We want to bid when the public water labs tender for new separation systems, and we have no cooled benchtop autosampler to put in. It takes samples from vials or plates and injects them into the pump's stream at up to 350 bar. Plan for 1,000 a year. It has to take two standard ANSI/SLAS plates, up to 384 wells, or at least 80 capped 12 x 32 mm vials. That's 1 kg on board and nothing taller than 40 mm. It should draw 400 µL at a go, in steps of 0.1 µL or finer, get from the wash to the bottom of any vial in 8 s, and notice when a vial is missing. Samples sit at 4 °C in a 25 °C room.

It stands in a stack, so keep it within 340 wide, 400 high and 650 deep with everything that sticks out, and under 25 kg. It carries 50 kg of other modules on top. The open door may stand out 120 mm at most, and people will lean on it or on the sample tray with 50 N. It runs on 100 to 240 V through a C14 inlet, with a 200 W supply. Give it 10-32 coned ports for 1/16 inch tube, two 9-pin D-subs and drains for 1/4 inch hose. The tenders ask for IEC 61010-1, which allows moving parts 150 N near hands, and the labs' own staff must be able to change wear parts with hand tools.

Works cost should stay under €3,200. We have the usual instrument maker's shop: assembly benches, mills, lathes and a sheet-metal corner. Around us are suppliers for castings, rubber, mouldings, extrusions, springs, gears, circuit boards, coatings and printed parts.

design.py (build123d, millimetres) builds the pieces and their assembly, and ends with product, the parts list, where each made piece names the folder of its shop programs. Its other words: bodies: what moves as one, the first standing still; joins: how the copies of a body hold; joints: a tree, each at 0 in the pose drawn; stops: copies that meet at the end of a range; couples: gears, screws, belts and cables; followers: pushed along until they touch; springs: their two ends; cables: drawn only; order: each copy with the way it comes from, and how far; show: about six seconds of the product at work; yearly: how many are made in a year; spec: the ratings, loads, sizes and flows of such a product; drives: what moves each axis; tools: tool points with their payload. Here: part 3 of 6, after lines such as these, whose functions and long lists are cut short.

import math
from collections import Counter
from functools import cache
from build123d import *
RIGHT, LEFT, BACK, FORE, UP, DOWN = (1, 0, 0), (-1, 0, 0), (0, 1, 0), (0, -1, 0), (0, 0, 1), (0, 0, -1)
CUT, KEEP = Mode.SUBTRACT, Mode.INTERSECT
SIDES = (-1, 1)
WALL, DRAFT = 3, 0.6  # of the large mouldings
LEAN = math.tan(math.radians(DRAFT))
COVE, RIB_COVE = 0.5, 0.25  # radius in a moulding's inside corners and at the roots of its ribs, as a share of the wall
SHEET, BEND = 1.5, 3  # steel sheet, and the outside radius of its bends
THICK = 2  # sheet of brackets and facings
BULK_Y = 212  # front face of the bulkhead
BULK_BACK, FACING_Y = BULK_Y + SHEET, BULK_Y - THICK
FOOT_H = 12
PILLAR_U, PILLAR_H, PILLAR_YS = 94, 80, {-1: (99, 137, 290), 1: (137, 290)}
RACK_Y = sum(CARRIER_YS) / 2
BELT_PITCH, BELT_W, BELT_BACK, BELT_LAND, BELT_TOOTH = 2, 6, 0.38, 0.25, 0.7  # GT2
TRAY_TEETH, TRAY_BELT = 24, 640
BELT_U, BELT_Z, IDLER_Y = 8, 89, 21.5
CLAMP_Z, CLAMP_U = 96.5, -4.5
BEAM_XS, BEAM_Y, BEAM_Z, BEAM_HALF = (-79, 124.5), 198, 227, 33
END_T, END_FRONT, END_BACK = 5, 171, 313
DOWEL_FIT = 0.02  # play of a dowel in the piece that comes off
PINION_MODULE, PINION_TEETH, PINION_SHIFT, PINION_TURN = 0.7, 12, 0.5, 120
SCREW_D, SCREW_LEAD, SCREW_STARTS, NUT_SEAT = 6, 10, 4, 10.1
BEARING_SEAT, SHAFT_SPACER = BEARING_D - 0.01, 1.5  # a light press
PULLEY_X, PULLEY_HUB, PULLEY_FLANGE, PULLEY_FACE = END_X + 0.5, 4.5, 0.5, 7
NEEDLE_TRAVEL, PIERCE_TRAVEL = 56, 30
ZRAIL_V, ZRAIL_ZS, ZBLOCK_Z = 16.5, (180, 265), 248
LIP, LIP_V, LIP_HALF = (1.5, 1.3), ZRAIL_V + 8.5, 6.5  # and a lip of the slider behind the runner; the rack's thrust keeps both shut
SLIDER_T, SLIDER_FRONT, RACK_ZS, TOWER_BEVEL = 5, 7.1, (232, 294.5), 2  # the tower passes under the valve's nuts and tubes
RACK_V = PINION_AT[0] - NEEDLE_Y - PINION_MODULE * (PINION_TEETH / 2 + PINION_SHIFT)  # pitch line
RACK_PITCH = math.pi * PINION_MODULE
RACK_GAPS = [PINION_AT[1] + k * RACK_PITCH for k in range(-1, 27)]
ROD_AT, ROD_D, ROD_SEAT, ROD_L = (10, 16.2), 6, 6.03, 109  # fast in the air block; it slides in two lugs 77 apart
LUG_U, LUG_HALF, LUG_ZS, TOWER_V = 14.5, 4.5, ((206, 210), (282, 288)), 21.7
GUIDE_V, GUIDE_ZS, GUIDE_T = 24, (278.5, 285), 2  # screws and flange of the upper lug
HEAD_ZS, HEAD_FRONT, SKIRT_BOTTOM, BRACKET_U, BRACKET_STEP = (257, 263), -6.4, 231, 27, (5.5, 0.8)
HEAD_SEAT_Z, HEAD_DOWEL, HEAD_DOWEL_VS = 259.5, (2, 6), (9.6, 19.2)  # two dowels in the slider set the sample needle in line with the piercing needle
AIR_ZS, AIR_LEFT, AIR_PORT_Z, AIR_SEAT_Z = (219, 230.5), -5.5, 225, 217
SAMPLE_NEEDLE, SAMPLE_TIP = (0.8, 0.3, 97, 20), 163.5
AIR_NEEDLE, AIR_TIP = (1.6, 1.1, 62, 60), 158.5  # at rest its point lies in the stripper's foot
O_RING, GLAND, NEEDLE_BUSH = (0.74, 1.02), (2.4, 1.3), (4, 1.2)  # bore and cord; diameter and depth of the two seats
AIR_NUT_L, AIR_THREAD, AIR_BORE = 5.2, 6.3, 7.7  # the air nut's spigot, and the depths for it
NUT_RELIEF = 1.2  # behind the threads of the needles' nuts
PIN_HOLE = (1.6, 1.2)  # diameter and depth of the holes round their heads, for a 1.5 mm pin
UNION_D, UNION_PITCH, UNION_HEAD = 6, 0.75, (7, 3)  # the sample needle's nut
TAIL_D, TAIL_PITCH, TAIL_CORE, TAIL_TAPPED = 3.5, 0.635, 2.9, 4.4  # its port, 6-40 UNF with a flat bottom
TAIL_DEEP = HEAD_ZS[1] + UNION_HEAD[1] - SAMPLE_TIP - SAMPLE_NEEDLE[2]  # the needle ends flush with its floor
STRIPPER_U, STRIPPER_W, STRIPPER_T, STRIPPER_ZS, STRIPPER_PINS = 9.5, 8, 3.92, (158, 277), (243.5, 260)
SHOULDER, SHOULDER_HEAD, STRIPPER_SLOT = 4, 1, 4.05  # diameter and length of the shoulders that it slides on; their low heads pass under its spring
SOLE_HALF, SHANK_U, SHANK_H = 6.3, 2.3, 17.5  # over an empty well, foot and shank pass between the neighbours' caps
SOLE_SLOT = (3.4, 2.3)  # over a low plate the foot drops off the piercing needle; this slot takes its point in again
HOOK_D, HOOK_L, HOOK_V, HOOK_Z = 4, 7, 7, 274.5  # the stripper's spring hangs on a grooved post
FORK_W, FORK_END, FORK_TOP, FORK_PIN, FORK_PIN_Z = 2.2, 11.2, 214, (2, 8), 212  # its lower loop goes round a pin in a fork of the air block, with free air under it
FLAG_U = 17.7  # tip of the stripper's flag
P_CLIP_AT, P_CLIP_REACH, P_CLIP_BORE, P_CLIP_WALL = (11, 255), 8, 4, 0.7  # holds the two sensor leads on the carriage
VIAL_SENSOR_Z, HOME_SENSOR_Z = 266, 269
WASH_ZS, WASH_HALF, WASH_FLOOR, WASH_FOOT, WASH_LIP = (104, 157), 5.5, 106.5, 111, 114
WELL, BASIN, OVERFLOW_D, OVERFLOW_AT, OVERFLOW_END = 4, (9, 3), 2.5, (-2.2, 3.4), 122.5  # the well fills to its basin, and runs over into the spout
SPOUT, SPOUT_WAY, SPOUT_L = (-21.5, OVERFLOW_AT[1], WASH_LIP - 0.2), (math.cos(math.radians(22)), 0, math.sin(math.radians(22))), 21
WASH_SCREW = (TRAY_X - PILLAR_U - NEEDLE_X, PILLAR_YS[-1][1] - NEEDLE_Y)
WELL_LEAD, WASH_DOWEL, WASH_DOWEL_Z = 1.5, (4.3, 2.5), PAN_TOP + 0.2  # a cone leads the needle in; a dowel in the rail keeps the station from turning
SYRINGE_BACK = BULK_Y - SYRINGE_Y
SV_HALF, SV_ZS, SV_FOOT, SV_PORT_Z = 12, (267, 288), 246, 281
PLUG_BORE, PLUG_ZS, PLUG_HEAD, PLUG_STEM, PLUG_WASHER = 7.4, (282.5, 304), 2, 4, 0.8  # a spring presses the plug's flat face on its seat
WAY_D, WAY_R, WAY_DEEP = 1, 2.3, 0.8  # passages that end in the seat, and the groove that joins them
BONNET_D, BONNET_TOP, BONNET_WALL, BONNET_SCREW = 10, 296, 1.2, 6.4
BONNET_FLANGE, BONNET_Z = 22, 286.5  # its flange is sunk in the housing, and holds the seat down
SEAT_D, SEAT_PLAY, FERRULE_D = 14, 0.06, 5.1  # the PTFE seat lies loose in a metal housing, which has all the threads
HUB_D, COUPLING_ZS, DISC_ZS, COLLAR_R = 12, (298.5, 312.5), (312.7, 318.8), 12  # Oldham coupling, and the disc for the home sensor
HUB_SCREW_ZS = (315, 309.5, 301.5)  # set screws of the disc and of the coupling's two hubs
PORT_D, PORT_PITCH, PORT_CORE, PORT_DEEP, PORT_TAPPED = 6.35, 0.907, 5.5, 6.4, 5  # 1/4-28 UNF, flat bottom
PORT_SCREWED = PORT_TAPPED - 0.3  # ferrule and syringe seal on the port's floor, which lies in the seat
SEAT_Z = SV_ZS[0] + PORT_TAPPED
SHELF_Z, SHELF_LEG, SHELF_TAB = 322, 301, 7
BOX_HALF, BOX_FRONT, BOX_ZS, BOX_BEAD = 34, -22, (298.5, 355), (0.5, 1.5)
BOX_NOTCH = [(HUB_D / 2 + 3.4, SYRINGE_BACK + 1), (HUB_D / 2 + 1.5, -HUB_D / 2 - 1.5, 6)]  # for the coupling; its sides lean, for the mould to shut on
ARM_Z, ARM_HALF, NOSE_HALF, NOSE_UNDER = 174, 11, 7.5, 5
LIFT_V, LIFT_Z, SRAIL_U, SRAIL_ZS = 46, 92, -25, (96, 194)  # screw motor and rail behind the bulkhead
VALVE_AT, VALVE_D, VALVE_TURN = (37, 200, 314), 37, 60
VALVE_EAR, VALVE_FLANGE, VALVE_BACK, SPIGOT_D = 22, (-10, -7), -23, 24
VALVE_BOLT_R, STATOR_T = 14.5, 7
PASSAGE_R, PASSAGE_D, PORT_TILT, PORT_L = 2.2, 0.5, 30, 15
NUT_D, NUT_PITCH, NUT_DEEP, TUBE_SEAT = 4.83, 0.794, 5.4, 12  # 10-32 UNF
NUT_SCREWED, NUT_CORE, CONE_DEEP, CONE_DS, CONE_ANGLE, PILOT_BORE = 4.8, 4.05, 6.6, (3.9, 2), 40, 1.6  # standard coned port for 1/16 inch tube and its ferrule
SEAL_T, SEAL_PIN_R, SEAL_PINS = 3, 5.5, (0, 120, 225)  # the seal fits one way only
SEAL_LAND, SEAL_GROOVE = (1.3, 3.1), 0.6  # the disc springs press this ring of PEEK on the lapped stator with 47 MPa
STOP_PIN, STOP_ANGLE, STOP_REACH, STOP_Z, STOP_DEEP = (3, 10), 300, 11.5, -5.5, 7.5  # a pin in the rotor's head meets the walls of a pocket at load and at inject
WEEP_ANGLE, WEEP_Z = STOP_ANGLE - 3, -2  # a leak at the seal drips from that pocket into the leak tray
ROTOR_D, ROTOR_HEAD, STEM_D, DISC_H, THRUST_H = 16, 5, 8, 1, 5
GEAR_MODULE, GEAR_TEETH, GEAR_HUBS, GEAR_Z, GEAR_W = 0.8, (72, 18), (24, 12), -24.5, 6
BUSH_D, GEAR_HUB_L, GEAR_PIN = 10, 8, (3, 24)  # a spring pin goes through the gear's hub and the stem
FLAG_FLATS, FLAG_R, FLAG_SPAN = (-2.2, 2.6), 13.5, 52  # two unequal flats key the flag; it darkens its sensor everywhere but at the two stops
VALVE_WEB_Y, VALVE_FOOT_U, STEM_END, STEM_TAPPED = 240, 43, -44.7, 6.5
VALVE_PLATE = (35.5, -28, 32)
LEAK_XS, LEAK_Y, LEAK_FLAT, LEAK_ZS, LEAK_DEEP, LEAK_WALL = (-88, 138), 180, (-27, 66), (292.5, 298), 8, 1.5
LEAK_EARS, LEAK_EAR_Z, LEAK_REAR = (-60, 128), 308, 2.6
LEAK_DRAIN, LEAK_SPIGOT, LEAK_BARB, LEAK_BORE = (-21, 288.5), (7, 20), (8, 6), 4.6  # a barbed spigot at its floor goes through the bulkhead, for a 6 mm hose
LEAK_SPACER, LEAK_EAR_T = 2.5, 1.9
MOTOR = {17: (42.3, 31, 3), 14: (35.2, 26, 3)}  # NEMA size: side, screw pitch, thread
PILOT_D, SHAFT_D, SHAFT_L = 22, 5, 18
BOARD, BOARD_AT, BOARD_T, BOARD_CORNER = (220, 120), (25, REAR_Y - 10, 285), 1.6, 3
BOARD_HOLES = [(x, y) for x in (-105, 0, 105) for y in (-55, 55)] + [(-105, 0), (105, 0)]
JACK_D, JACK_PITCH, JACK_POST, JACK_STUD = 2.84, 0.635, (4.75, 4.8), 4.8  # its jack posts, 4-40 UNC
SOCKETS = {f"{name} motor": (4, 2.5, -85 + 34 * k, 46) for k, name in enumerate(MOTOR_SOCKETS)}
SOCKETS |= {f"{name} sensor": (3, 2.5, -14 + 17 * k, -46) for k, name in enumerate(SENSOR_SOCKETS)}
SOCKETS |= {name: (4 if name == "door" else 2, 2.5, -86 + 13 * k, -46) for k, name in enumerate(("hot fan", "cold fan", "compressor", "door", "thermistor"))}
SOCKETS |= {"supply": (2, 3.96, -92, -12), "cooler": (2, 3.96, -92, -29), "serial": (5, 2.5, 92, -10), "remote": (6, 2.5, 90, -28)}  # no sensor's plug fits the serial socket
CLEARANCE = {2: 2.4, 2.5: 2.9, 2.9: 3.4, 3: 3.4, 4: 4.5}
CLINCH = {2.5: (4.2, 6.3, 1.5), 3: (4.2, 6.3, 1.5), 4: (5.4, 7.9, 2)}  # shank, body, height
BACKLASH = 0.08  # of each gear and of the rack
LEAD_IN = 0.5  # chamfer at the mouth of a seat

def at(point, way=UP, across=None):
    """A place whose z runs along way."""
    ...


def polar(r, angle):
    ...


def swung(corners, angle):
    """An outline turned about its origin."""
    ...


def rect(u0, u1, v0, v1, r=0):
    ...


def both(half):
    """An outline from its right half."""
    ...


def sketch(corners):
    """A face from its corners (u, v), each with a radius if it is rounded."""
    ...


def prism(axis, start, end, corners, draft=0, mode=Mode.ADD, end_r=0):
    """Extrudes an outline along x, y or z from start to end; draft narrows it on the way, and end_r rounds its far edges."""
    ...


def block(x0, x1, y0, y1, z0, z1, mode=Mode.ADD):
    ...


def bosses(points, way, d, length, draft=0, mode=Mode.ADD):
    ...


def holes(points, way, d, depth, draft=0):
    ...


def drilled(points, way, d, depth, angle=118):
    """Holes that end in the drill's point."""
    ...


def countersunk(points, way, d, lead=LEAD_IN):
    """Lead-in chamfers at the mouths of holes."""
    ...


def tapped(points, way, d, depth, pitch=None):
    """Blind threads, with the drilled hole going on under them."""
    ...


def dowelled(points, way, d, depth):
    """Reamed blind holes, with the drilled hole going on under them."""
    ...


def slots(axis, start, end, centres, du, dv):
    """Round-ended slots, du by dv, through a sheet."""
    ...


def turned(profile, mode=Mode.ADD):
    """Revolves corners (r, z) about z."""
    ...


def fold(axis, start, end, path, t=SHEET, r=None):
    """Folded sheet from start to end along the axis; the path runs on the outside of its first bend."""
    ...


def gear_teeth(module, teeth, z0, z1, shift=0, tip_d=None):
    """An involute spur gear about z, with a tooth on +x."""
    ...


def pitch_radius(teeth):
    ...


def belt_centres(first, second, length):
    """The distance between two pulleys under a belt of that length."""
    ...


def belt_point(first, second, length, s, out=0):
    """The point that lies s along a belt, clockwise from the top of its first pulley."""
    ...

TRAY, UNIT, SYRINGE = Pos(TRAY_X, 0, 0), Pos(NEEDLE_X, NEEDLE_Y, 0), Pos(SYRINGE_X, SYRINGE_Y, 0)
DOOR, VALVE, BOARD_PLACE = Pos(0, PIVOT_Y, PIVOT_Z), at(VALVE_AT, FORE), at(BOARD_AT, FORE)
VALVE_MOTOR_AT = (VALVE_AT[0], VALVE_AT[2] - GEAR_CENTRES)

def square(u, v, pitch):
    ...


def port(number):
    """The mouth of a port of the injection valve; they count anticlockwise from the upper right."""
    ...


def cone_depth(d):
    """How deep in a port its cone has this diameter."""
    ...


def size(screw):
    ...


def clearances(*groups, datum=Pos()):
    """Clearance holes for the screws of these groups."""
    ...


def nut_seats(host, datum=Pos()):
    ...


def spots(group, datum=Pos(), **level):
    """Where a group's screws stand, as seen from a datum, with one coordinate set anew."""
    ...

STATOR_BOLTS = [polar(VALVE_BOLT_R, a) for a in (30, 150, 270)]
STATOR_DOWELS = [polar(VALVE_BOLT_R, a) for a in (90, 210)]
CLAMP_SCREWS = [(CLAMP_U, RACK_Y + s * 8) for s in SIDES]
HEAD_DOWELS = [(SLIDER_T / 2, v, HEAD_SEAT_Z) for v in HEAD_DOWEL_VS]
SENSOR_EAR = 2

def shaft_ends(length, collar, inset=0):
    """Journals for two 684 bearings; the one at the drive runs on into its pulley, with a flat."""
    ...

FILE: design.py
def slider_blank():
    tip, (low, high) = RACK_V + PINION_MODULE, LUG_ZS[0]
    with BuildPart() as slider:
        back = ROD_AT[1] + LUG_HALF
        tower = [(tip, RACK_ZS[1]), (TOWER_V + 2 * TOWER_BEVEL, RACK_ZS[1]), (TOWER_V, RACK_ZS[1] - TOWER_BEVEL), (TOWER_V, HEAD_SEAT_Z)]
        prism("x", 0, SLIDER_T, [(SLIDER_FRONT, low), (back, low), (back, RACK_ZS[0], 2), (tip, RACK_ZS[0]), *tower, (SLIDER_FRONT, HEAD_SEAT_Z)])
        block(SLIDER_T, LUG_U, ROD_AT[1] - LUG_HALF, back, low, high)  # lower lug
        block(-LIP[0], 0, LIP_V, LIP_V + LIP[1], ZBLOCK_Z - LIP_HALF, ZBLOCK_Z + LIP_HALF)
        holes([(0, TOWER_V, HEAD_SEAT_Z + 1.6)], RIGHT, 3.2, SLIDER_T)  # relief, so that the head seats
        holes([(*ROD_AT, low)], UP, ROD_SEAT, high - low)
        countersunk([(*ROD_AT, high)], DOWN, ROD_SEAT, 0.3)
        holes(spots("slider", UNIT, x=0), RIGHT, 2.2, SLIDER_T)
        holes(spots("slider", UNIT), RIGHT, 4, SLIDER_T)
        holes(spots("rod guide", UNIT, x=0), RIGHT, 2, SLIDER_T)
        tapped(spots("head", UNIT, z=HEAD_SEAT_Z), DOWN, 2.5, 7.3)
        dowelled(HEAD_DOWELS, DOWN, HEAD_DOWEL[0], HEAD_DOWEL[1] / 2)
    return slider.part


def make_rod_guide():
    """The slider's upper lug. It comes down over rod and spring, and its step lies against the slider's tower."""
    (low, high), front, foot = LUG_ZS[1], ROD_AT[1] - LUG_HALF, GUIDE_ZS[0] - 3
    with BuildPart() as guide:
        nose = [(front, high, 1), (front, low, 1)]  # rounded, for the stripper's spring passes it
        prism("x", SLIDER_T - 1.2, LUG_U, [(TOWER_V, high), *nose, (TOWER_V, low)])
        prism("x", SLIDER_T, SLIDER_T + GUIDE_T, [(TOWER_V, foot), (GUIDE_V + 2.4, foot), (GUIDE_V + 2.4, high), *nose, (TOWER_V, low, 1.5)])
        holes([(*ROD_AT, low)], UP, ROD_SEAT, high - low)
        countersunk([(*ROD_AT, low)], UP, ROD_SEAT, 0.3)
        holes(spots("rod guide", UNIT), LEFT, 2.2, GUIDE_T)
    return guide.part


def make_slider():
    gap = lambda depth: RACK_PITCH / 4 + BACKLASH / 2 - depth * math.tan(math.radians(20))
    with BuildPart() as slider:
        add(slider_blank())
        with BuildPart(mode=Mode.PRIVATE) as space:
            depths = (-1.5 * PINION_MODULE, 1.25 * PINION_MODULE)
            prism("x", 0, SLIDER_T, [(RACK_V - d, s * gap(d)) for s in SIDES for d in depths[::s]])
        with Locations(*[(0, 0, z) for z in RACK_GAPS]):  # rack
            add(space.part, mode=CUT)
    return slider.part

def make_needle_head():
    (low, high), pad = HEAD_ZS, -SHOULDER / 2
    with BuildPart() as head:
        block(-5, SLIDER_T, HEAD_FRONT, SLIDER_FRONT - 0.3, low, high)
        block(0, SLIDER_T, 0, TOWER_V - 0.3, HEAD_SEAT_Z, high)
        block(-5, 6, HEAD_FRONT, -4.3, SKIRT_BOTTOM, low)
        knee = STRIPPER_U + STRIPPER_W / 2 + 0.5
        prism("y", HEAD_FRONT, pad, [(6, SKIRT_BOTTOM), (knee, SKIRT_BOTTOM, 1), (knee, 239, 3), (BRACKET_U, 255), (BRACKET_U, 270, 1), (knee + 2, 270, 1), (knee + 2, high, 3), (0, high), (0, low), (6, low, 3)])
        block(BRACKET_STEP[0], BRACKET_U, HEAD_FRONT, HEAD_FRONT + BRACKET_STEP[1], SKIRT_BOTTOM, VIAL_SENSOR_Z + 5, CUT)  # the bracket stands back from the skirt
        block(-5, -3.6, 2, 11.5, high, HOME_SENSOR_Z + 1.5)  # flag for the home sensor
        holes([(0, 0, low)], UP, UNION_D, high - low)
        holes(spots("head", UNIT), DOWN, 2.7, high - low)
        holes(HEAD_DOWELS, UP, HEAD_DOWEL[0] + DOWEL_FIT, high - low)
        for group, d in (("stripper", 3), ("vial sensor", 2.5)):
            holes(spots(group, UNIT, y=pad), FORE, d, pad - HEAD_FRONT)
    return head.part


def make_air_block():
    """Holds the piercing needle, and leads air down round the sample needle."""
    (low, high), foot = AIR_ZS, LUG_ZS[0][1]
    with BuildPart() as air:
        block(AIR_LEFT, 4, -4, 4, low, high)
        front, back = ROD_AT[1] - LUG_HALF, ROD_AT[1] + LUG_HALF
        prism("z", foot, AIR_SEAT_Z, [(AIR_LEFT, 4), (LUG_U, 4), (LUG_U, back, 2), (SLIDER_T + 0.05, back), (SLIDER_T + 0.05, SLIDER_FRONT - 0.05), (AIR_LEFT, SLIDER_FRONT - 0.05)])
        block(AIR_LEFT, 4, 4, SLIDER_FRONT - 0.05, AIR_SEAT_Z, low + 4)
        prism("x", 4, LUG_U, [(0, FORK_TOP), (front, FORK_TOP, 1.5), (front, high), (0, high)], mode=CUT)  # room for the stripper's spring
        slots("z", foot, AIR_SEAT_Z, [(STRIPPER_U, 0)], FORK_W, 2 * FORK_END)
        dowelled([(LUG_U, HOOK_V, FORK_PIN_Z)], LEFT, *FORK_PIN)
        holes([(SLIDER_T - 1, SLIDER_FRONT + 1, foot)], UP, 3.2, high - foot)  # relief for the slider's corner
        holes([(*ROD_AT, foot)], UP, ROD_SEAT, AIR_SEAT_Z - foot)
        countersunk([(*ROD_AT, foot)], UP, ROD_SEAT, 0.3)
        holes([(0, 0, low)], UP, 4, AIR_THREAD)
        drilled([(0, 0, low)], UP, 3.3, AIR_BORE, 140)
        holes([(0, 0, low)], UP, 1, high - low)
        holes([(0, 0, high)], DOWN, *NEEDLE_BUSH)
        holes([(0, 0, high - NEEDLE_BUSH[1])], DOWN, *GLAND)  # for the air seal
        holes([(AIR_LEFT, 0, AIR_PORT_Z)], RIGHT, 3, -AIR_LEFT)
    return air.part


def make_needle_bush():
    """Guides the sample needle, and keeps the air seal in its gland."""
    with BuildPart() as bush:
        turned(rect(0.5, NEEDLE_BUSH[0] / 2 - 0.02, -NEEDLE_BUSH[1], 0))
    return bush.part


def pin_holes(r, z):
    """Four holes round a nut's head; a pin turns it where a spanner has no room."""
    for a in range(0, 360, 90):
        holes([(*polar(r + 0.5, a), z)], (*polar(-1, a), 0), PIN_HOLE[0], PIN_HOLE[1] + 0.5)


def make_air_nut():
    bore = AIR_NEEDLE[0] / 2 + 0.025
    with BuildPart() as nut:
        turned([(bore, AIR_NUT_L), (1.6, AIR_NUT_L), (2, AIR_NUT_L - 0.4), (2, NUT_RELIEF), (1.55, NUT_RELIEF), (1.55, 0), (3.75, 0), (3.75, -3.6), (3.35, -4), (2, -4), (2, -8.7), (1.7, -9), (bore, -9)])
        pin_holes(3.75, -1.8)
    return nut.part


def make_needle_nut():
    """The sample needle is laser-welded into the floor of its port, where the tail's ferrule seals; no glue is wetted."""
    (head, high), r, bore, floor = UNION_HEAD, UNION_D / 2, SAMPLE_NEEDLE[0] / 2, UNION_HEAD[1] - TAIL_DEEP
    with BuildPart() as nut:
        turned([(0, high), (head / 2 - 0.3, high), (head / 2, high - 0.3), (head / 2, 0), (r - 0.5, 0), (r - 0.5, -NUT_RELIEF), (r, -NUT_RELIEF), (r, -5.5), (r - 0.5, -6), (bore, -6), (bore, floor), (0, floor)])
        holes([(0, 0, high)], DOWN, TAIL_D, TAIL_TAPPED)
        holes([(0, 0, high)], DOWN, TAIL_CORE, TAIL_DEEP)
        pin_holes(head / 2, high / 2)
    return nut.part


def needle(outside, bore, length, bevel):
    with BuildPart() as tube:
        turned(rect(bore / 2, outside / 2, 0, length))
        prism("y", -outside, outside, [(-outside / 2, 0), (outside / 2, outside * math.tan(math.radians(bevel))), (outside / 2, 0)], mode=CUT)
    return tube.part


def make_sample_needle():
    with BuildPart() as tube:
        add(needle(*SAMPLE_NEEDLE))
    return tube.part


def make_air_needle():
    with BuildPart() as tube:
        add(needle(*AIR_NEEDLE))
    return tube.part


def make_stripper():
    """Rests on the vial's cap, holds it down as the needles leave, and tells whether a vial is there."""
    (low, high), half = STRIPPER_ZS, STRIPPER_T / 2
    left, right, slot_end = STRIPPER_U - STRIPPER_W / 2, STRIPPER_U + STRIPPER_W / 2, STRIPPER_PINS[0] - NEEDLE_TRAVEL - 1
    with BuildPart() as stripper:
        outline = [(-SOLE_HALF, low), (SOLE_HALF, low), (SOLE_HALF, low + SHANK_H, 4), (right, slot_end - 2.5, 4), (right, VIAL_SENSOR_Z - 3, 1.5), (FLAG_U, VIAL_SENSOR_Z - 3), (FLAG_U, VIAL_SENSOR_Z + 3), (right, VIAL_SENSOR_Z + 3, 1.5), (right, high, 2), (left, high, 2)]
        outline += [(left, slot_end - 3.5, 4), (SHANK_U, low + SHANK_H + 1, 4), (SHANK_U, low + 4.6, 1.5), (-SOLE_HALF, low + 2.6)]
        prism("y", -half, half, outline)
        slots("y", -half, half, [(STRIPPER_U, (slot_end + STRIPPER_PINS[1]) / 2)], STRIPPER_SLOT, STRIPPER_PINS[1] - slot_end + SHOULDER)
        block(right, FLAG_U, -half, half - 1.1, VIAL_SENSOR_Z - 5, VIAL_SENSOR_Z + 5, CUT)  # leaves the flag
        slots("z", low, low + 6, [(0, 0)], *SOLE_SLOT)
        holes([(STRIPPER_U, half, HOOK_Z)], FORE, 2, STRIPPER_T)
    return stripper.part


def make_wash_station():
    (low, high), half = WASH_ZS, WASH_HALF
    with BuildPart() as station:
        outline = [(-4.5, low), (6.5, low), (7.5, low + 2), (7.5, high - 11), (10.5, high - 11, 1), (10.5, high, 2), (-6, high), (-6, high - 2), (-12, high - 2, 1), (-12, high - 9, 2), (-6, high - 9), (-6, high - 11), (-4.5, high - 11)]
        prism("y", -half, half, outline + [(-4.5, WASH_LIP + 9, 2), (-21, WASH_LIP + 2), (-21, WASH_LIP - 2), (-4.5, WASH_LIP - 1, 2)])
        block(WASH_SCREW[0] - 4, 6.5, WASH_SCREW[1] - 4.5, -half, low, WASH_FOOT)
        prism("y", -half - 0.8, -half, [(-6, high - 11, 1), (10.5, high - 11, 1), (10.5, high - 0.5, 2), (-6, high - 0.5, 1)])  # the cap stands out over the column
        block(5, 6.2, -half - 1.5, -half, WASH_FOOT, high - 4)  # rib
        holes([(0, 0, high)], DOWN, WELL, high - WASH_FLOOR)
        holes([(0, 0, high)], DOWN, *BASIN)
        countersunk([(0, 0, high - BASIN[1])], DOWN, WELL, WELL_LEAD)
        drilled([(*WASH_DOWEL, low)], UP, 2.95, WASH_DOWEL_Z + 12 - low)
        drilled([(*OVERFLOW_AT, high)], DOWN, OVERFLOW_D, high - OVERFLOW_END)
        drilled([SPOUT], SPOUT_WAY, 2, SPOUT_L)
        holes([(*WASH_SCREW, low)], UP, CLEARANCE[3], WASH_FOOT - low)
        holes(spots("wash lug", UNIT), DOWN, 2, 7)
    return station.part


# ---- Syringe unit


SV_MOUTHS = [((u * SV_HALF, v * SV_HALF, SV_PORT_Z), (-u, -v, 0)) for u, v, _ in (FORE, LEFT, RIGHT)] + [((0, 0, SV_ZS[0]), UP)]  # each port, and the way into it


def make_syringe_valve():
    """The housing: it takes the fittings, the syringe and all screws, and is not wetted."""
    low, high = SV_ZS
    with BuildPart() as body:
        prism("x", -SV_HALF, SV_HALF, [(-SV_HALF, low), (9.5, low, 3), (9.5, SV_FOOT), (SYRINGE_BACK, SV_FOOT), (SYRINGE_BACK, high), (-SV_HALF, high)])
        holes([(0, 0, high)], DOWN, BONNET_FLANGE + 0.1, high - BONNET_Z)
        holes([(0, 0, high)], DOWN, SEAT_D, high - SEAT_Z)
        countersunk([(0, 0, BONNET_Z)], DOWN, SEAT_D, 0.3)
        for point, way in SV_MOUTHS:
            holes([point], way, PORT_D, PORT_DEEP)
        tapped(spots("bonnet", SYRINGE, z=BONNET_Z), DOWN, 2, 5.3)
        tapped(spots("syringe valve", SYRINGE, y=SYRINGE_BACK), FORE, 3, 7.4)
    return body.part


def make_valve_seat():
    """Has the passages and the floors of the ports. It is shut in on all sides, and the ferrules keep it from turning."""
    r = (SEAT_D - SEAT_PLAY) / 2
    with BuildPart() as seat:
        turned([(0, SEAT_Z), (r - LEAD_IN, SEAT_Z), (r, SEAT_Z + LEAD_IN), (r, BONNET_Z), (0, BONNET_Z)])
        holes([(0, 0, BONNET_Z)], DOWN, PLUG_BORE, BONNET_Z - PLUG_ZS[0])
        countersunk([(0, 0, BONNET_Z)], DOWN, PLUG_BORE, 0.3)
        for point, way in SV_MOUTHS:
            holes([point], way, FERRULE_D, PORT_DEEP)
            holes([point], way, WAY_D, BONNET_Z - SV_ZS[0] if way == UP else SV_HALF - WAY_R + 0.3)
        holes([(-u * WAY_R, -v * WAY_R, PLUG_ZS[0]) for _, (u, v, _) in SV_MOUTHS[:3]], DOWN, WAY_D, PLUG_ZS[0] - SV_PORT_Z + 0.3)
    return seat.part


def make_valve_plug():
    """The groove in its lapped face joins the syringe, in the middle, to one of the three ports."""
    (low, high), r, stem = PLUG_ZS, PLUG_BORE / 2 - 0.05, PLUG_STEM / 2 - 0.01
    with BuildPart() as plug:
        turned([(0, low), (r, low), (r, low + PLUG_HEAD), (stem, low + PLUG_HEAD), (stem, high - 0.3), (stem - 0.3, high), (0, high)])
        slots("z", low, low + WAY_DEEP, [(0, -WAY_R / 2)], WAY_D, WAY_R + WAY_D)
        block(-PLUG_STEM, 0.4 - PLUG_STEM / 2, -stem, stem, COUPLING_ZS[0], high, CUT)  # flat for the set screw
    return plug.part


def make_valve_bonnet():
    """Holds the plug's spring down and guides its stem."""
    low, r = BONNET_Z, BONNET_D / 2
    with BuildPart() as bonnet:
        turned([(0, low), (BONNET_FLANGE / 2, low), (BONNET_FLANGE / 2, SV_ZS[1]), (r, SV_ZS[1]), (r, BONNET_TOP - 0.3), (r - 0.3, BONNET_TOP), (0, BONNET_TOP)])
        holes([(0, 0, low)], UP, PLUG_BORE, BONNET_TOP - BONNET_WALL - low)
        holes([(0, 0, low)], UP, PLUG_STEM + 0.2, BONNET_TOP - low)
        holes(spots("bonnet", SYRINGE), DOWN, 2.2, SV_ZS[1] - low)
    return bonnet.part


def make_home_disc():
    """Sits on the motor's shaft; the home sensor looks through its hole."""
    low, high = DISC_ZS
    with BuildPart() as disc:
        turned([(SHAFT_D / 2, low), (HUB_D / 2, low), (HUB_D / 2, high - 1.4), (COLLAR_R, high - 1.4), (COLLAR_R, high), (SHAFT_D / 2, high)])
        holes([(-HUB_D / 2, 0, HUB_SCREW_ZS[0])], RIGHT, 3, HUB_D / 2)
        holes([(COLLAR_R - 1.5, 0, high)], DOWN, 1.5, 2)
    return disc.part


def make_valve_shelf():
    top, front = SHELF_Z + THICK, BOX_FRONT + THICK
    with BuildPart() as shelf:
        prism("z", SHELF_Z, top, rect(-23, 23, front + 2 * THICK, SYRINGE_BACK - 2 * THICK))
        fold("x", -SHELF_TAB, SHELF_TAB, [(0, top), (front, top), (front, SHELF_LEG)], THICK)
        for s in SIDES:
            fold("x", s * 10, s * 23, [(0, top), (SYRINGE_BACK, top), (SYRINGE_BACK, SHELF_LEG)], THICK)
        holes([(0, 0, SHELF_Z)], UP, PILOT_D + 0.2, THICK)
        holes(spots("syringe valve sensor", SYRINGE, z=SHELF_Z), UP, 2, THICK)
        clearances("shelf", "shelf motor", datum=SYRINGE)
        nut_seats("Valve shelf", SYRINGE)
    return shelf.part


def make_motor_box():
    (low, high), back, wall = BOX_ZS, SYRINGE_BACK - 0.2, THICK
    facets = lambda inset: both([(BOX_HALF - 11 - 0.4 * inset, BOX_FRONT + inset), (BOX_HALF + 1 - inset, BOX_FRONT + 14 + 0.4 * inset), (BOX_HALF + 1 - inset, back + 1)])
    with BuildPart() as box:
        prism("y", back, BOX_FRONT - BOX_BEAD[0], rect(-BOX_HALF, BOX_HALF, low, high, 3), DRAFT)
        with BuildPart(mode=KEEP):
            prism("z", low, high, facets(0))
            prism("z", low, low + BOX_BEAD[1], [(u, v - BOX_BEAD[0] * (v < 0)) for u, v in facets(0)])  # bead along the lower edge
        with BuildPart(mode=CUT) as hollow:
            prism("y", back, BOX_FRONT + wall - 1, rect(wall - BOX_HALF, BOX_HALF - wall, low + wall, high - wall), DRAFT)
            prism("z", low, high, facets(wall), mode=KEEP)
            fillet(hollow.edges() - hollow.faces().sort_by(Axis.Y)[-1].edges(), COVE * wall)
        prism("y", back, BOX_FRONT + wall, rect(-SHELF_TAB - 0.5, SHELF_TAB + 0.5, low + wall, SHELF_LEG + wall), DRAFT, CUT)  # for the shelf's tab
        prism("z", low - 1, low + 4, both(BOX_NOTCH), mode=CUT)
        clearances("motor box", datum=SYRINGE)
    return box.part


def make_plunger_arm():
    seat = SYRINGE_BACK + SHEET + 13
    with BuildPart() as arm:
        wing = [(-NOSE_HALF, seat + 5, 2), (SRAIL_U - 14, seat + 5), (SRAIL_U - 14, seat), (-NOSE_HALF, seat, 2)]
        prism("z", ARM_Z - ARM_HALF, ARM_Z + ARM_HALF, [(-NOSE_HALF, 3.5), (NOSE_HALF, 3.5), (NOSE_HALF, LIFT_V + 12, 3), (-NOSE_HALF, LIFT_V + 12, 3), *wing])
        flag = (SYRINGE_BACK + 4.7, SYRINGE_BACK + 6.1)  # for the home sensor
        prism("z", ARM_Z - ARM_HALF, ARM_Z - 3, [(NOSE_HALF, flag[0] - 3), (NOSE_HALF, flag[0], 2), (15.5, flag[0]), (15.5, flag[1]), (NOSE_HALF, flag[1], 2), (NOSE_HALF, flag[1] + 3), (0, flag[1] + 3), (0, flag[0] - 3)])
        block(-NOSE_HALF, NOSE_HALF, 0, SYRINGE_BACK + 0.7, ARM_Z - ARM_HALF, ARM_Z - NOSE_UNDER, CUT)  # the nose stays clear of the deck
        holes([(0, LIFT_V, ARM_Z + ARM_HALF)], DOWN, 10.4, 2 * ARM_HALF)
        tapped([(0, 3.5, ARM_Z)], BACK, 3, 6)
        clearances("arm", "lift nut", datum=SYRINGE)
    return arm.part


def make_lift_bracket():
    back = SYRINGE_BACK + SHEET
    with BuildPart() as bracket:
        fold("x", -30.5, 30.5, [(back, LIFT_Z - 25), (back, LIFT_Z + THICK), (LIFT_V + 23, LIFT_Z + THICK)], THICK)
        holes([(0, LIFT_V, LIFT_Z)], UP, PILOT_D + 0.2, THICK)
        clearances("lift motor", datum=SYRINGE)
        nut_seats("Lift bracket", SYRINGE)
    return bracket.part


# ---- Injection valve
THRUST_Z = -SEAL_T - ROTOR_HEAD - 4 * DISC_H - THRUST_H


def make_valve_plate():
    half, low, high = VALVE_PLATE
    with BuildPart() as plate:
        prism("z", VALVE_FLANGE[0] - THICK, VALVE_FLANGE[0], rect(-half, half, low, high, 2))
        holes([(0, 0, 0)], DOWN, SPIGOT_D + 0.2, 20)
        clearances("valve", datum=VALVE)
    return plate.part


def stop_pocket():
    """The room that the stop pin swings in; its two straight walls are the stops."""
    load, inject = ([(ROTOR_D / 4, s * STOP_PIN[0] / 2), (STOP_REACH + 2, s * STOP_PIN[0] / 2, 1.6)] for s in SIDES)
    return swung(load + swung([(STOP_REACH + 2, 0, 8)], VALVE_TURN / 2) + swung(inject[::-1], VALVE_TURN), STOP_ANGLE)


def make_valve_body():
    with BuildPart() as body:
        bosses([(0, 0, 0)], DOWN, VALVE_D, -VALVE_FLANGE[0])
        prism("z", *VALVE_FLANGE, both([(11, -14), (19, -5.6, 8), (VALVE_EAR + 7.5, -4.2, 1), (VALVE_EAR + 7.5, 4.2, 1), (19, 5.6, 8), (11, 14)]))
        bosses([(0, 0, VALVE_FLANGE[0])], DOWN, SPIGOT_D, VALVE_FLANGE[0] - VALVE_BACK)
        holes([(0, 0, 0)], DOWN, ROTOR_D + 0.1, -THRUST_Z)
        holes([(0, 0, 0)], DOWN, BUSH_D, -VALVE_BACK)
        prism("z", -STOP_DEEP, 0, stop_pocket(), mode=CUT)
        holes([(*p, 0) for p in STATOR_BOLTS], DOWN, 4, -VALVE_FLANGE[0])
        holes([(*p, 0) for p in STATOR_DOWELS], DOWN, 3, 5)
        holes([(0, 0, WEEP_Z)], (*polar(1, WEEP_ANGLE), 0), 1.5, VALVE_D)
        clearances("valve", datum=VALVE)
    return body.part


def stator_profile():
    mouth, slope = (port(0).position.X, port(0).position.Z), math.tan(math.radians(PORT_TILT))
    cone = lambda r: (r, mouth[1] - (r - mouth[0]) * slope)
    return [(0, 0), (VALVE_D / 2 - 0.5, 0), (VALVE_D / 2, 0.5), (VALVE_D / 2, STATOR_T + 1), cone(VALVE_D / 2 - 1), cone(6), (0, cone(6)[1])]


def make_stator():
    with BuildPart() as stator:
        turned(stator_profile())
        holes([(*p, 0) for p in STATOR_BOLTS], UP, CLEARANCE[4], STATOR_T)
        holes([(*p, STATOR_T) for p in STATOR_BOLTS], UP, 7.4, PORT_L)
        holes([(*p, 0) for p in STATOR_DOWELS], UP, 3.05, 4)
        for mouth in map(port, range(6)):  # 10-32 ports for 1/16 inch tubing
            way = tuple(-mouth.z_axis.direction)
            for d, depth in ((NUT_D, NUT_DEEP), (NUT_CORE, CONE_DEEP), (PILOT_BORE, TUBE_SEAT), (PASSAGE_D, PORT_L + 1)):
                holes([tuple(mouth.position)], way, d, depth)
            holes([tuple((mouth * Pos(0, 0, -CONE_DEEP)).position)], way, CONE_DS[0], cone_depth(CONE_DS[1]) - CONE_DEEP, CONE_ANGLE / 2)  # the ferrule's seat
            holes([tuple((mouth * Pos(0, 0, -cone_depth(CONE_DS[1]))).position)], way, CONE_DS[1], 0.2, 70)  # leads the tube into the pilot
    return stator.part


def make_rotor_seal():
    with BuildPart() as seal:
        turned([(0, -0.35), (SEAL_LAND[0], -0.35), (SEAL_LAND[0], 0), (SEAL_LAND[1], 0), (SEAL_LAND[1], -0.4), (7.5, -0.4), (7.5, -SEAL_T), (0, -SEAL_T)])
        with BuildSketch():  # three grooves, each from one port to the next
            for start in (60, 180, 300):
                SlotArc(Edge.make_circle(PASSAGE_R, start_angle=start, end_angle=start + VALVE_TURN), SEAL_GROOVE)
        extrude(amount=-0.35, mode=CUT)
        holes([(*polar(SEAL_PIN_R, a), 0) for a in SEAL_PINS], DOWN, 2.05, SEAL_T)
    return seal.part


def make_valve_shaft():
    head, r, end = -SEAL_T - ROTOR_HEAD, STEM_D / 2 - 0.015, STEM_END - 0.9
    with BuildPart() as shaft:
        turned([(0, -SEAL_T), (ROTOR_D / 2, -SEAL_T), (ROTOR_D / 2, head), (r, head), (r, end + 0.3), (r - 0.3, end), (0, end)])
        holes([(*polar(SEAL_PIN_R, a), -SEAL_T) for a in SEAL_PINS], DOWN, 2, ROTOR_HEAD)
        dowelled([(*polar(ROTOR_D / 2, STOP_ANGLE), STOP_Z)], (*polar(-1, STOP_ANGLE), 0), STOP_PIN[0], STOP_PIN[1] - STOP_REACH + ROTOR_D / 2)
        holes([(r, 0, GEAR_Z - GEAR_W - GEAR_HUB_L / 2)], LEFT, GEAR_PIN[0], STEM_D)
        for flat, s in zip(FLAG_FLATS, SIDES):
            prism("z", end, STEM_END, swung(rect(flat, s * STEM_D, -STEM_D, STEM_D), -VALVE_TURN / 2), mode=CUT)
        tapped([(0, 0, end)], UP, 3, STEM_TAPPED)
    return shaft.part


def hub_gear(teeth, width, hub, hub_length, bore):
    with BuildPart() as gear:
        gear_teeth(GEAR_MODULE, teeth, 0, width)
        bosses([(0, 0, width)], UP, hub, hub_length)
        holes([(0, 0, 0)], UP, bore, width + hub_length)
    return gear.part


def make_valve_gear():
    with BuildPart() as gear:
        add(hub_gear(GEAR_TEETH[0], GEAR_W, GEAR_HUBS[0], GEAR_HUB_L, STEM_D))
        holes([(GEAR_HUBS[0] / 2, 0, GEAR_W + GEAR_HUB_L / 2)], LEFT, GEAR_PIN[0], GEAR_HUBS[0])
    return gear.part


def make_valve_pinion():
    with BuildPart() as gear:
        add(hub_gear(GEAR_TEETH[1], GEAR_W + 2, GEAR_HUBS[1], 7, SHAFT_D))
        holes([(0, 0, GEAR_W + 5.5)], RIGHT, 3, GEAR_HUBS[1])
    return gear.part


def make_valve_flag():
    with BuildPart() as flag:
        prism("z", -1, 0, [(0, 0), polar(2 * FLAG_R, -FLAG_SPAN / 2), polar(2 * FLAG_R, FLAG_SPAN / 2)])
        bosses([(0, 0, 0)], DOWN, 2 * FLAG_R, 1, mode=KEEP)
        bosses([(0, 0, 0)], DOWN, STEM_D + 5, 1)
        with BuildPart(mode=CUT):
            bosses([(0, 0, 0)], DOWN, STEM_D + 0.1, 1)
            block(FLAG_FLATS[0] - 0.05, FLAG_FLATS[1] + 0.05, -STEM_D, STEM_D, -1, 0, KEEP)
    return flag.part


def make_valve_bracket():
    x, _, z = VALVE_AT
    with BuildPart() as bracket:
        hat = both([(VALVE_FOOT_U + 7, BULK_BACK), (32, BULK_BACK), (32, VALVE_WEB_Y)])
        fold("z", VALVE_MOTOR_AT[1] - 20.3, z + 20, [(x + u, y) for u, y in hat])
        holes([(x, VALVE_WEB_Y, z)], BACK, BUSH_D, SHEET)  # its bush centres the bracket on the stem
        holes([(x, VALVE_WEB_Y, VALVE_MOTOR_AT[1])], BACK, PILOT_D + 0.1, SHEET)
        clearances("valve motor")
        nut_seats("Valve bracket")
    return bracket.part


def leak_tray_moulding():
    (x0, x1), (middle, ends), wall = LEAK_XS, LEAK_ZS, LEAK_WALL
    sag = lambda drop: [(x0 - 1, ends - drop), (LEAK_FLAT[0], middle - drop), (LEAK_FLAT[1], middle - drop), (x1 + 1, ends - drop)]
    with BuildPart() as tray:
        prism("z", ends, middle - LEAK_DEEP, rect(x0, x1, LEAK_Y, FACING_Y, 3), DRAFT)
        prism("y", LEAK_Y - 1, BULK_Y, sag(0) + sag(LEAK_DEEP)[::-1], mode=KEEP)
        with BuildPart(mode=CUT):
            prism("z", ends, middle - LEAK_DEEP, rect(x0 + wall, x1 - wall, LEAK_Y + wall, FACING_Y - LEAK_REAR, 1.5), DRAFT)
            prism("y", LEAK_Y - 1, BULK_Y, sag(-1) + sag(LEAK_DEEP - wall)[::-1], mode=KEEP)
        seat, flare = BULK_Y - LEAK_SPACER, (LEAK_EAR_Z - middle - 1) * LEAN
        for x in LEAK_EARS:
            prism("z", middle + 1, LEAK_EAR_Z + 4.5, rect(x - 7, x + 7, seat - LEAK_EAR_T - flare, seat + flare), DRAFT)
        (x, z), (stem, length), (barb, nose) = LEAK_DRAIN, LEAK_SPIGOT, LEAK_BARB
        with BuildPart(mode=Mode.PRIVATE) as spigot:
            turned([(0, -1), (stem / 2, -1), (stem / 2, length - nose), (barb / 2, length - nose), (stem / 2 - 0.2, length), (0, length)])
        add(at((x, FACING_Y, z), BACK) * spigot.part)
        holes([(x, FACING_Y - LEAK_REAR - 1, z)], BACK, LEAK_BORE, length + LEAK_REAR + 2, -DRAFT)
    return tray.part


def make_leak_tray():
    with BuildPart() as tray:
        add(leak_tray_moulding())
        clearances("leak tray")
    return tray.part


# ---- Controller board


def make_board():
    with BuildPart() as board:
        prism("z", 0, BOARD_T, rect(-BOARD[0] / 2, BOARD[0] / 2, -BOARD[1] / 2, BOARD[1] / 2, BOARD_CORNER))
        holes([(*p, 0) for p in BOARD_HOLES], UP, 3.2, BOARD_T)
        holes([(x + s * pitch / 2, y, 0) for _, pitch, x, y in (SOCKETS["supply"], SOCKETS["cooler"]) for s in SIDES], UP, 1.7, BOARD_T)
    return board.part


PIERCE_SPRING, PIERCE_FITTED = (1.1, 9.5, 27, 96), LUG_ZS[1][0] - AIR_SEAT_Z  # shot-peened, 25 to 46 N; less the stripper's pull, 18 N pierce the septum
STRIPPER_SPRING, STRIPPER_FITTED = (0.7, 7, 49, 42), HOOK_Z - HOOK_D / 2 - FORK_TOP  # both lengths without what its loops wrap; 4 N at rest, 2 N on a low plate, 6.5 N on a vial, 10 N at the wash
STRIPPER_TENSION = 1  # newtons, wound in
PLUG_SEAT_Z = PLUG_ZS[0] + PLUG_HEAD + PLUG_WASHER
PLUG_SPRING, PLUG_FITTED = (1, 7, 5, 13.5), BONNET_TOP - BONNET_WALL - PLUG_SEAT_Z  # 32 N, or 1 MPa on the syringe valve's seat


def make_pierce_spring():
    with BuildPart() as spring:
        turned(rect(PIERCE_SPRING[1] / 2 - PIERCE_SPRING[0], PIERCE_SPRING[1] / 2, 0, PIERCE_FITTED))
    return spring.part


def make_stripper_spring():
    with BuildPart() as spring:
        turned(rect(STRIPPER_SPRING[1] / 2 - STRIPPER_SPRING[0], STRIPPER_SPRING[1] / 2, 0, STRIPPER_FITTED))
    return spring.part


def make_plug_spring():
    with BuildPart() as spring:
        turned(rect(PLUG_SPRING[1] / 2 - PLUG_SPRING[0], PLUG_SPRING[1] / 2, 0, PLUG_FITTED))
    return spring.part


# ---- Standard parts and bought units
# Screws by the first word of their name: standard, and head diameter and height for each size
HEADS = {
    "Pan": ("ISO7045", {2: (4, 1.6), 2.5: (5, 2.1), 3: (5.6, 2.4), 4: (8, 3.1)}),
    "Cap": ("ISO4762", {2: (3.8, 2), 2.5: (4.5, 2.5), 3: (5.5, 3), 4: (7, 4)}),
    "Button": ("ISO7380", {3: (5.7, 1.65), 4: (7.6, 2.2)}),
    "Tapping": ("TAPPING", {2.9: (5.5, 2.4)}),
}


def hexagon(flats, z0, z1, mode=Mode.ADD):
    prism("z", z0, z1, [polar(flats / math.sqrt(3), 60 * k) for k in range(6)], mode=mode)


@cache
def make_screw(name):
    kind, (d, length) = name.split()[0], size(name)
    with BuildPart() as screw:
        if kind == "Shoulder":
            turned([(0, -length), (d / 2, -length), (d / 2, 0), (SHOULDER / 2, 0), (SHOULDER / 2, SHOULDER), (3.25, SHOULDER), (3.25, SHOULDER + SHOULDER_HEAD), (0, SHOULDER + SHOULDER_HEAD)])
            hexagon(2, SHOULDER - 0.5, SHOULDER + SHOULDER_HEAD, CUT)
            return screw.part
        across, high = HEADS[kind][1][d]
        crown = [(across / 2, high - 0.25), (across / 2 - 0.25, high)] if kind == "Cap" else [(across / 2, high, high * (0.85 if kind == "Button" else 0.6))]
        tip = [(0.3, -length), (d / 2, 2.3 - length)] if kind == "Tapping" else [(0.38 * d, -length), (d / 2, 0.12 * d - length)]
        turned([(0, -length), *tip, (d / 2, 0), (across / 2, 0), *crown, (0, high)])
        if kind in ("Cap", "Button"):
            hexagon(d * 0.75, high / 2, high, CUT)
        else:
            prism("z", high * 0.45, high, [(a * d, b * d) for q in range(4) for a, b in (polar(0.5, 90 * q - 12), polar(0.5, 90 * q + 12), polar(0.15, 90 * q + 45))], mode=CUT)
    return screw.part


@cache
def make_ring(bore, outside, z0, z1):
    """Washers, spacers, standoffs and the rings of bearings."""
    with BuildPart() as ring:
        turned(rect(bore / 2, outside / 2, z0, z1))
    return ring.part


def make_o_ring(bore, cord):
    with BuildPart() as ring:
        Torus((bore + cord) / 2, cord / 2)
    return ring.part


@cache
def make_pin(d, length):
    with BuildPart() as pin:
        turned([(0, 0), (0.4 * d, 0), (d / 2, 0.1 * d), (d / 2, length - 0.1 * d), (0.4 * d, length), (0, length)])
    return pin.part


SPRING_PIN_D, SPRING_PIN_L = GEAR_PIN  # ISO 8752, in a drilled hole of its nominal diameter
SPRING_PIN_WALL = 0.6  # wall thickness
SPRING_PIN_CHAMFER = 0.6  # length of the tapered ends
SPRING_PIN_SLOT = 0.36  # slot width, fitted


def make_spring_pin_pin():
    with BuildPart() as pin:
        with Locations((0, 0, -SPRING_PIN_L / 2)):
            Cylinder(SPRING_PIN_D / 2, SPRING_PIN_L)
            chamfer(pin.edges().filter_by(GeomType.CIRCLE), SPRING_PIN_CHAMFER, 0.5 * SPRING_PIN_WALL)
            Cylinder(SPRING_PIN_D / 2 - SPRING_PIN_WALL, SPRING_PIN_L, mode=Mode.SUBTRACT)
        with Locations((0, -SPRING_PIN_D / 2, -SPRING_PIN_L / 2)):
            Box(SPRING_PIN_SLOT, SPRING_PIN_D, SPRING_PIN_L, mode=Mode.SUBTRACT)
    return pin.part


@cache
def make_jack_post():
    flats, high = JACK_POST
    with BuildPart() as post:
        hexagon(flats, 0, high)
        bosses([(0, 0, 0)], DOWN, JACK_D, JACK_STUD)
        holes([(0, 0, high)], DOWN, JACK_D, high - 1)
    return post.part


@cache
def make_set_screw(d, length):
    with BuildPart() as screw:
        turned([(0, -length), (0.38 * d, -length), (d / 2, 0.12 * d - length), (d / 2, 0), (0, 0)])
        hexagon(d / 2, -d / 2, 0, CUT)
    return screw.part


@cache
def make_nut(d, flats, high):
    with BuildPart() as nut:
        hexagon(flats, 0, high)
        holes([(0, 0, 0)], UP, d, high)
    return nut.part


@cache
def make_clinch_nut(d):
    shank, body, high = CLINCH[d]
    with BuildPart() as nut:
        turned([(d / 2, -0.9), (shank / 2, -0.9), (shank / 2, 0), (body / 2, 0), (body / 2, high), (d / 2, high)])
    return nut.part

@cache
def make_pillar():
    with BuildPart() as pillar:
        hexagon(5.5, 0, PILLAR_H)
        holes([(0, 0, 0)], UP, 3, 12)
        holes([(0, 0, PILLAR_H)], DOWN, 3, 12)
    return pillar.part


@cache
def make_foot():
    with BuildPart() as foot:
        turned([(2.2, 0), (15, 0), (13, -FOOT_H, 2), (4.6, -FOOT_H), (4.6, -6), (2.2, -6)])
    return foot.part


@cache
def make_grommet(hole, bore):
    r, lip = hole / 2, hole / 2 + 2
    with BuildPart() as grommet:
        turned([(bore / 2, -1.5), (lip, -1.5, 1), (lip, 0), (r, 0), (r, SHEET), (lip, SHEET), (lip, SHEET + 1.5, 1), (bore / 2, SHEET + 1.5)])
    return grommet.part


@cache
def make_motor(frame, length):
    """A hybrid stepper; its flange lies on z = 0, and its socket looks to -y."""
    side, pitch, thread = MOTOR[frame]
    outline = lambda cut: both([(side / 2 - cut, -side / 2), (side / 2, cut - side / 2), (side / 2, side / 2 - cut), (side / 2 - cut, side / 2)])
    with BuildPart() as motor:
        prism("z", -8, 0, outline(3.5))
        prism("z", 9 - length, -8, outline(5.5))
        prism("z", -length, 9 - length, outline(3.5))
        bosses([(0, 0, 0)], UP, PILOT_D, 2)
        holes([(0, 0, 2)], DOWN, SHAFT_D + 0.1, length - 2)
        holes([(*p, 0) for p in square(0, 0, pitch)], DOWN, thread, 4.5)
        block(-7, 7, -side / 2, 5 - side / 2, 2 - length, 7 - length, CUT)
    return motor.part


@cache
def make_motor_shaft(length):
    with BuildPart() as shaft:
        turned([(0, 4.1 - length), (SHAFT_D / 2, 4.1 - length), (SHAFT_D / 2, SHAFT_L - 0.3), (SHAFT_D / 2 - 0.3, SHAFT_L), (0, SHAFT_L)])
        block(SHAFT_D / 2 - 0.5, SHAFT_D, -SHAFT_D, SHAFT_D, 2.5, SHAFT_L, CUT)
    return shaft.part


def make_lift_screw():
    with BuildPart() as screw:
        turned([(0, -35.9), (SHAFT_D / 2, -35.9), (SHAFT_D / 2, 2.2), (4, 2.2), (4, 89.2), (3.2, 90), (0, 90)])
    return screw.part


def make_lift_nut():
    with BuildPart() as nut:
        turned([(4.05, -3.5), (11, -3.5), (11, 0), (5.1, 0), (5.1, 11.5), (4.05, 11.5)])
        holes([(s * 8, 0, 0) for s in SIDES], DOWN, 3, 3.5)
    return nut.part


def make_lead_screw():
    """Its thread runs out at both journals, so that the nut can be screwed on and has room at both ends of its travel."""
    length = BEAM_XS[1] - BEAM_XS[0]
    thread = length - 2 * SHAFT_SPACER
    lobe = ((2.2, -32), (SCREW_D / 2, -14), (SCREW_D / 2, 14), (2.2, 32))
    with BuildPart() as screw:
        shaft_ends(length, END_T + 0.7, SHAFT_SPACER)
        block(-SCREW_D, SCREW_D, -SCREW_D, SCREW_D, SHAFT_SPACER, SHAFT_SPACER + thread, CUT)
        section = sketch([polar(r, a + 360 * k / SCREW_STARTS) for k in range(SCREW_STARTS) for r, a in lobe]).face()
        add(Pos(0, 0, SHAFT_SPACER) * Solid.extrude_linear_with_rotation(section, (0, 0, 0), (0, 0, thread), 360 * thread / SCREW_LEAD), clean=False)
    return screw.part


def make_lead_nut():
    with BuildPart() as nut:
        prism("z", -2.5, 0, rect(-6, 6, -12, 12, 5))
        bosses([(0, 0, 0)], UP, 10, 18)
        holes([(0, 0, -2.5)], UP, SCREW_D + 0.1, 21)
        holes([(0, s * 8.5, 0) for s in SIDES], DOWN, CLEARANCE[2.5], 2.5)
    return nut.part


def pulley_teeth(teeth, z0):
    r, flange = pitch_radius(teeth) - BELT_LAND, pitch_radius(teeth) + 1.4
    groove = ((r, -0.7), (r - BELT_TOOTH - 0.05, -0.4), (r - BELT_TOOTH - 0.05, 0.4), (r, 0.7))
    prism("z", z0, z0 + PULLEY_FACE + 2 * PULLEY_FLANGE, [polar(radius, 360 * k / teeth + math.degrees(s / r)) for k in range(teeth) for radius, s in groove])
    bosses([(0, 0, z0), (0, 0, z0 + PULLEY_FLANGE + PULLEY_FACE)], UP, 2 * flange, PULLEY_FLANGE)


@cache
def make_pulley(teeth, bore, hub=PULLEY_HUB):
    with BuildPart() as pulley:
        pulley_teeth(teeth, hub)
        bosses([(0, 0, 0)], UP, 13, hub)
        holes([(0, 0, 0)], UP, bore, 20)
        holes([(0, 0, hub / 2)], RIGHT, 3, 10)
    return pulley.part


def make_idler():
    with BuildPart() as idler:
        pulley_teeth(TRAY_TEETH, 1)
        holes([(0, 0, 0)], UP, 7.06, 10)
    return idler.part


def make_belt(first, second, length):
    """Its first pulley turns about z, the second lies along +x."""
    tooth = ((-0.62, 0), (-0.33, BELT_TOOTH), (0.33, BELT_TOOTH), (0.62, 0))
    inside = [belt_point(first, second, length, k + s, -BELT_LAND - 0.03 - deep) for k in range(0, length, BELT_PITCH) for s, deep in tooth]
    c, r1, r2 = belt_centres(first, second, length), pitch_radius(first) + BELT_BACK, pitch_radius(second) + BELT_BACK
    lean = math.degrees(math.asin((r1 - r2) / c))
    (x1, y1), (x2, y2) = polar(r1, 90 - lean), polar(r2, 90 - lean)
    with BuildPart() as belt:
        with BuildLine() as back:
            Line((x1, y1), (c + x2, y2))
            ThreePointArc((c + x2, y2), (c + r2, 0), (c + x2, -y2))
            Line((c + x2, -y2), (x1, -y1))
            ThreePointArc((x1, -y1), (-r1, 0), (x1, y1))
        extrude(Pos(0, 0, -BELT_W / 2) * Face(back.wire(), [Wire.make_polygon(inside)]), amount=BELT_W, dir=UP, clean=False)
    return belt.part


def make_belt_clamp():
    strand = BELT_U - pitch_radius(TRAY_TEETH)
    with BuildPart() as clamp:
        block(CLAMP_U - 4, strand + 4, RACK_Y - 12, RACK_Y + 12, BELT_Z - BELT_W / 2, CLAMP_Z)
        block(strand - BELT_BACK, strand + BELT_LAND + 0.03 + BELT_TOOTH, RACK_Y - 12, RACK_Y + 12, 0, BELT_Z + BELT_W / 2, CUT)
        holes([(*p, CLAMP_Z) for p in CLAMP_SCREWS], DOWN, 3, 8)
    return clamp.part


# Miniature ball rails: rail width and height, hole pitch, hole, head and its depth; block height, width, length, hole pitches, thread and its depth
RAILS = {7: (4.8, 15, 2.4, 4.2, 2.3, 8, 17, 22.5, (8, 12), 2, 2.5), 12: (8, 25, 3.5, 6, 4.5, 13, 27, 34.7, (15, 20), 3, 3.5)}


def rail_section(width, play):
    half, high = width / 2 + play, RAILS[width][0]
    waist = half - width / 12
    return both([(half, -play), (half, 0.45 * high), (waist, 0.58 * high), (waist, 0.68 * high), (half, 0.8 * high), (half, high + play)])


def make_ball_rail(width, length, count):
    high, pitch, hole, head, sink = RAILS[width][:5]
    screws = [(pitch * (k - (count - 1) / 2), 0, high) for k in range(count)]
    with BuildPart() as rail:
        prism("x", -length / 2, length / 2, rail_section(width, 0))
        holes(screws, DOWN, hole, high)
        holes(screws, DOWN, head, sink)
    return rail.part


def make_ball_block(width):
    high, across, length, (along, apart), thread, deep = RAILS[width][5:]
    with BuildPart() as runner:
        block(-length / 2, length / 2, 0.3 - across / 2, across / 2 - 0.3, high * 0.2, high - 0.3)
        block(-length * 0.3, length * 0.3, -across / 2, across / 2, high * 0.2, high)
        prism("x", -length, length, rail_section(width, 0.03), mode=CUT)
        holes([(a * along / 2, b * apart / 2, high) for a in SIDES for b in SIDES], DOWN, thread, deep)
    return runner.part


@cache
def make_sensor():
    with BuildPart() as sensor:
        prism("y", -2.5, 2.5, [(-3, 0), (10, 0), (10, 2.7), (6, 2.7), (6, 5.1), (10, 5.1), (10, 7.8), (3, 7.8), (3, SENSOR_EAR), (-3, SENSOR_EAR)])
        holes([(0, 0, 0)], UP, 2.7, SENSOR_EAR)
    return sensor.part


def make_cable_clip():
    outside = P_CLIP_BORE + 2 * P_CLIP_WALL
    with BuildPart() as clip:
        block(-3, P_CLIP_REACH, -3, 3, 0, 2 * P_CLIP_WALL)
        bosses([(P_CLIP_REACH, -3, outside / 2)], BACK, outside, 6)
        holes([(P_CLIP_REACH, -3, outside / 2)], BACK, P_CLIP_BORE, 6)
        holes([(0, 0, 0)], UP, 2.7, 2 * P_CLIP_WALL)
    return clip.part


def make_spring_post():
    r, groove = HOOK_D / 2, HOOK_V - STRIPPER_T / 2
    with BuildPart() as post:
        turned([(0, -3.8), (1, -3.8), (1, 0), (r, 0), (r, groove - 0.5), (1.25, groove - 0.5), (1.25, groove + 0.5), (r, groove + 0.5), (r, HOOK_L - 0.3), (r - 0.3, HOOK_L), (0, HOOK_L)])
        block(-0.3, 0.3, -r, r, HOOK_L - 0.7, HOOK_L, CUT)
    return post.part


def make_saddle(length, width, high):
    """A self-adhesive guide, with a way for tubes or a cable tie."""
    with BuildPart() as saddle:
        prism("z", 0, high, rect(-length / 2, length / 2, -width / 2, width / 2, 1))
        prism("y", -width, width, rect(2 - length / 2, length / 2 - 2, 1.2, high - 1.2, 1), mode=CUT)
    return saddle.part


def make_syringe_barrel():
    top = SV_ZS[0]
    with BuildPart() as barrel:
        turned([(0.5, top + PORT_DEEP), (2.5, top + PORT_DEEP), (2.5, top + PORT_SCREWED), (PORT_D / 2, top + PORT_SCREWED), (PORT_D / 2, top - 0.3), (4, top - 0.3),
                (4, 188), (1.63, 188), (1.63, top - 9), (0.5, top - 9)])
        with BuildPart():
            knurled_head(9.6, top - 9, top - 0.3)
            holes([(0, 0, top)], DOWN, 7, 10)
    return barrel.part


def make_syringe_plunger():
    top = SV_ZS[0] - 9.5
    with BuildPart() as plunger:
        turned([(0, top), (1.6, top), (1.6, top - 5), (1.1, top - 5), (1.1, ARM_Z), (0, ARM_Z)])
        prism("z", ARM_Z - 5, ARM_Z + 7, rect(-4.5, 4.5, -3.5, 3.5, 1))
        holes([(0, -3.5, ARM_Z)], BACK, 3.2, 7)
    return plunger.part


def knurled_head(d, z0, z1):
    prism("z", z0, z1, [polar(d / 2 - 0.3 * (k % 2), 10 * k) for k in range(36)])


@cache
def make_flat_fitting(tube):
    """A 1/4-28 nut with its ferrule; z = 0 is the mouth of its port."""
    with BuildPart() as nut:
        turned([(0, -PORT_DEEP), (2.5, -PORT_DEEP), (2.5, -PORT_SCREWED), (PORT_D / 2, -PORT_SCREWED), (PORT_D / 2, 1), (0, 1)])
        knurled_head(9, 1, 10)
        holes([(0, 0, 10)], DOWN, tube + 0.1, 10 + PORT_DEEP)
    return nut.part


@cache
def make_cone_fitting(by_hand):
    """A 10-32 nut with its ferrule; z = 0 is the mouth of its port."""
    neck, nose = 4 if by_hand else 2, cone_depth(2)
    with BuildPart() as nut:
        turned([(0, -nose), (1, -nose), (1.9, -cone_depth(3.8)), (1.9, -NUT_SCREWED), (NUT_D / 2, -NUT_SCREWED), (NUT_D / 2, neck), (0, neck)])
        if by_hand:
            knurled_head(8, neck, neck + 9)
        else:
            hexagon(6.35, neck, neck + 4)
        holes([(0, 0, 13)], DOWN, 1.7, 13 + nose)
    return nut.part


def make_tail_fitting():
    """A 6-40 nut with its flat ferrule; z = 0 is the mouth of its port."""
    with BuildPart() as nut:
        turned([(0, -TAIL_DEEP), (1.35, -TAIL_DEEP), (1.35, 0.3 - TAIL_TAPPED), (TAIL_D / 2, 0.3 - TAIL_TAPPED), (TAIL_D / 2, 0.5), (0, 0.5)])
        knurled_head(5, 0.5, 3.5)
        holes([(0, 0, 3.5)], DOWN, 1.7, 3.5 + TAIL_DEEP)
    return nut.part


def make_coupling():
    low, high = COUPLING_ZS
    middle = (low + high) / 2
    with BuildPart() as coupling:
        turned([(PLUG_STEM / 2, low), (HUB_D / 2, low), (HUB_D / 2, high), (SHAFT_D / 2, high), (SHAFT_D / 2, middle), (PLUG_STEM / 2, middle)])
        holes([(0, 0, z) for z in HUB_SCREW_ZS[1:]], LEFT, 3, HUB_D)
    return coupling.part


def make_air_elbow():
    with BuildPart() as elbow:
        bosses([(0, 0, -3)], UP, 3, 3)
        block(-2.2, 2.2, -2.2, 2.2, 0, 4.4)
        bosses([(2.2, 0, 2.4)], RIGHT, 2, 5)
        holes([(0, 0, -3)], UP, 1.2, 6)
        holes([(0, 0, 2.4)], RIGHT, 1.2, 8)
    return elbow.part
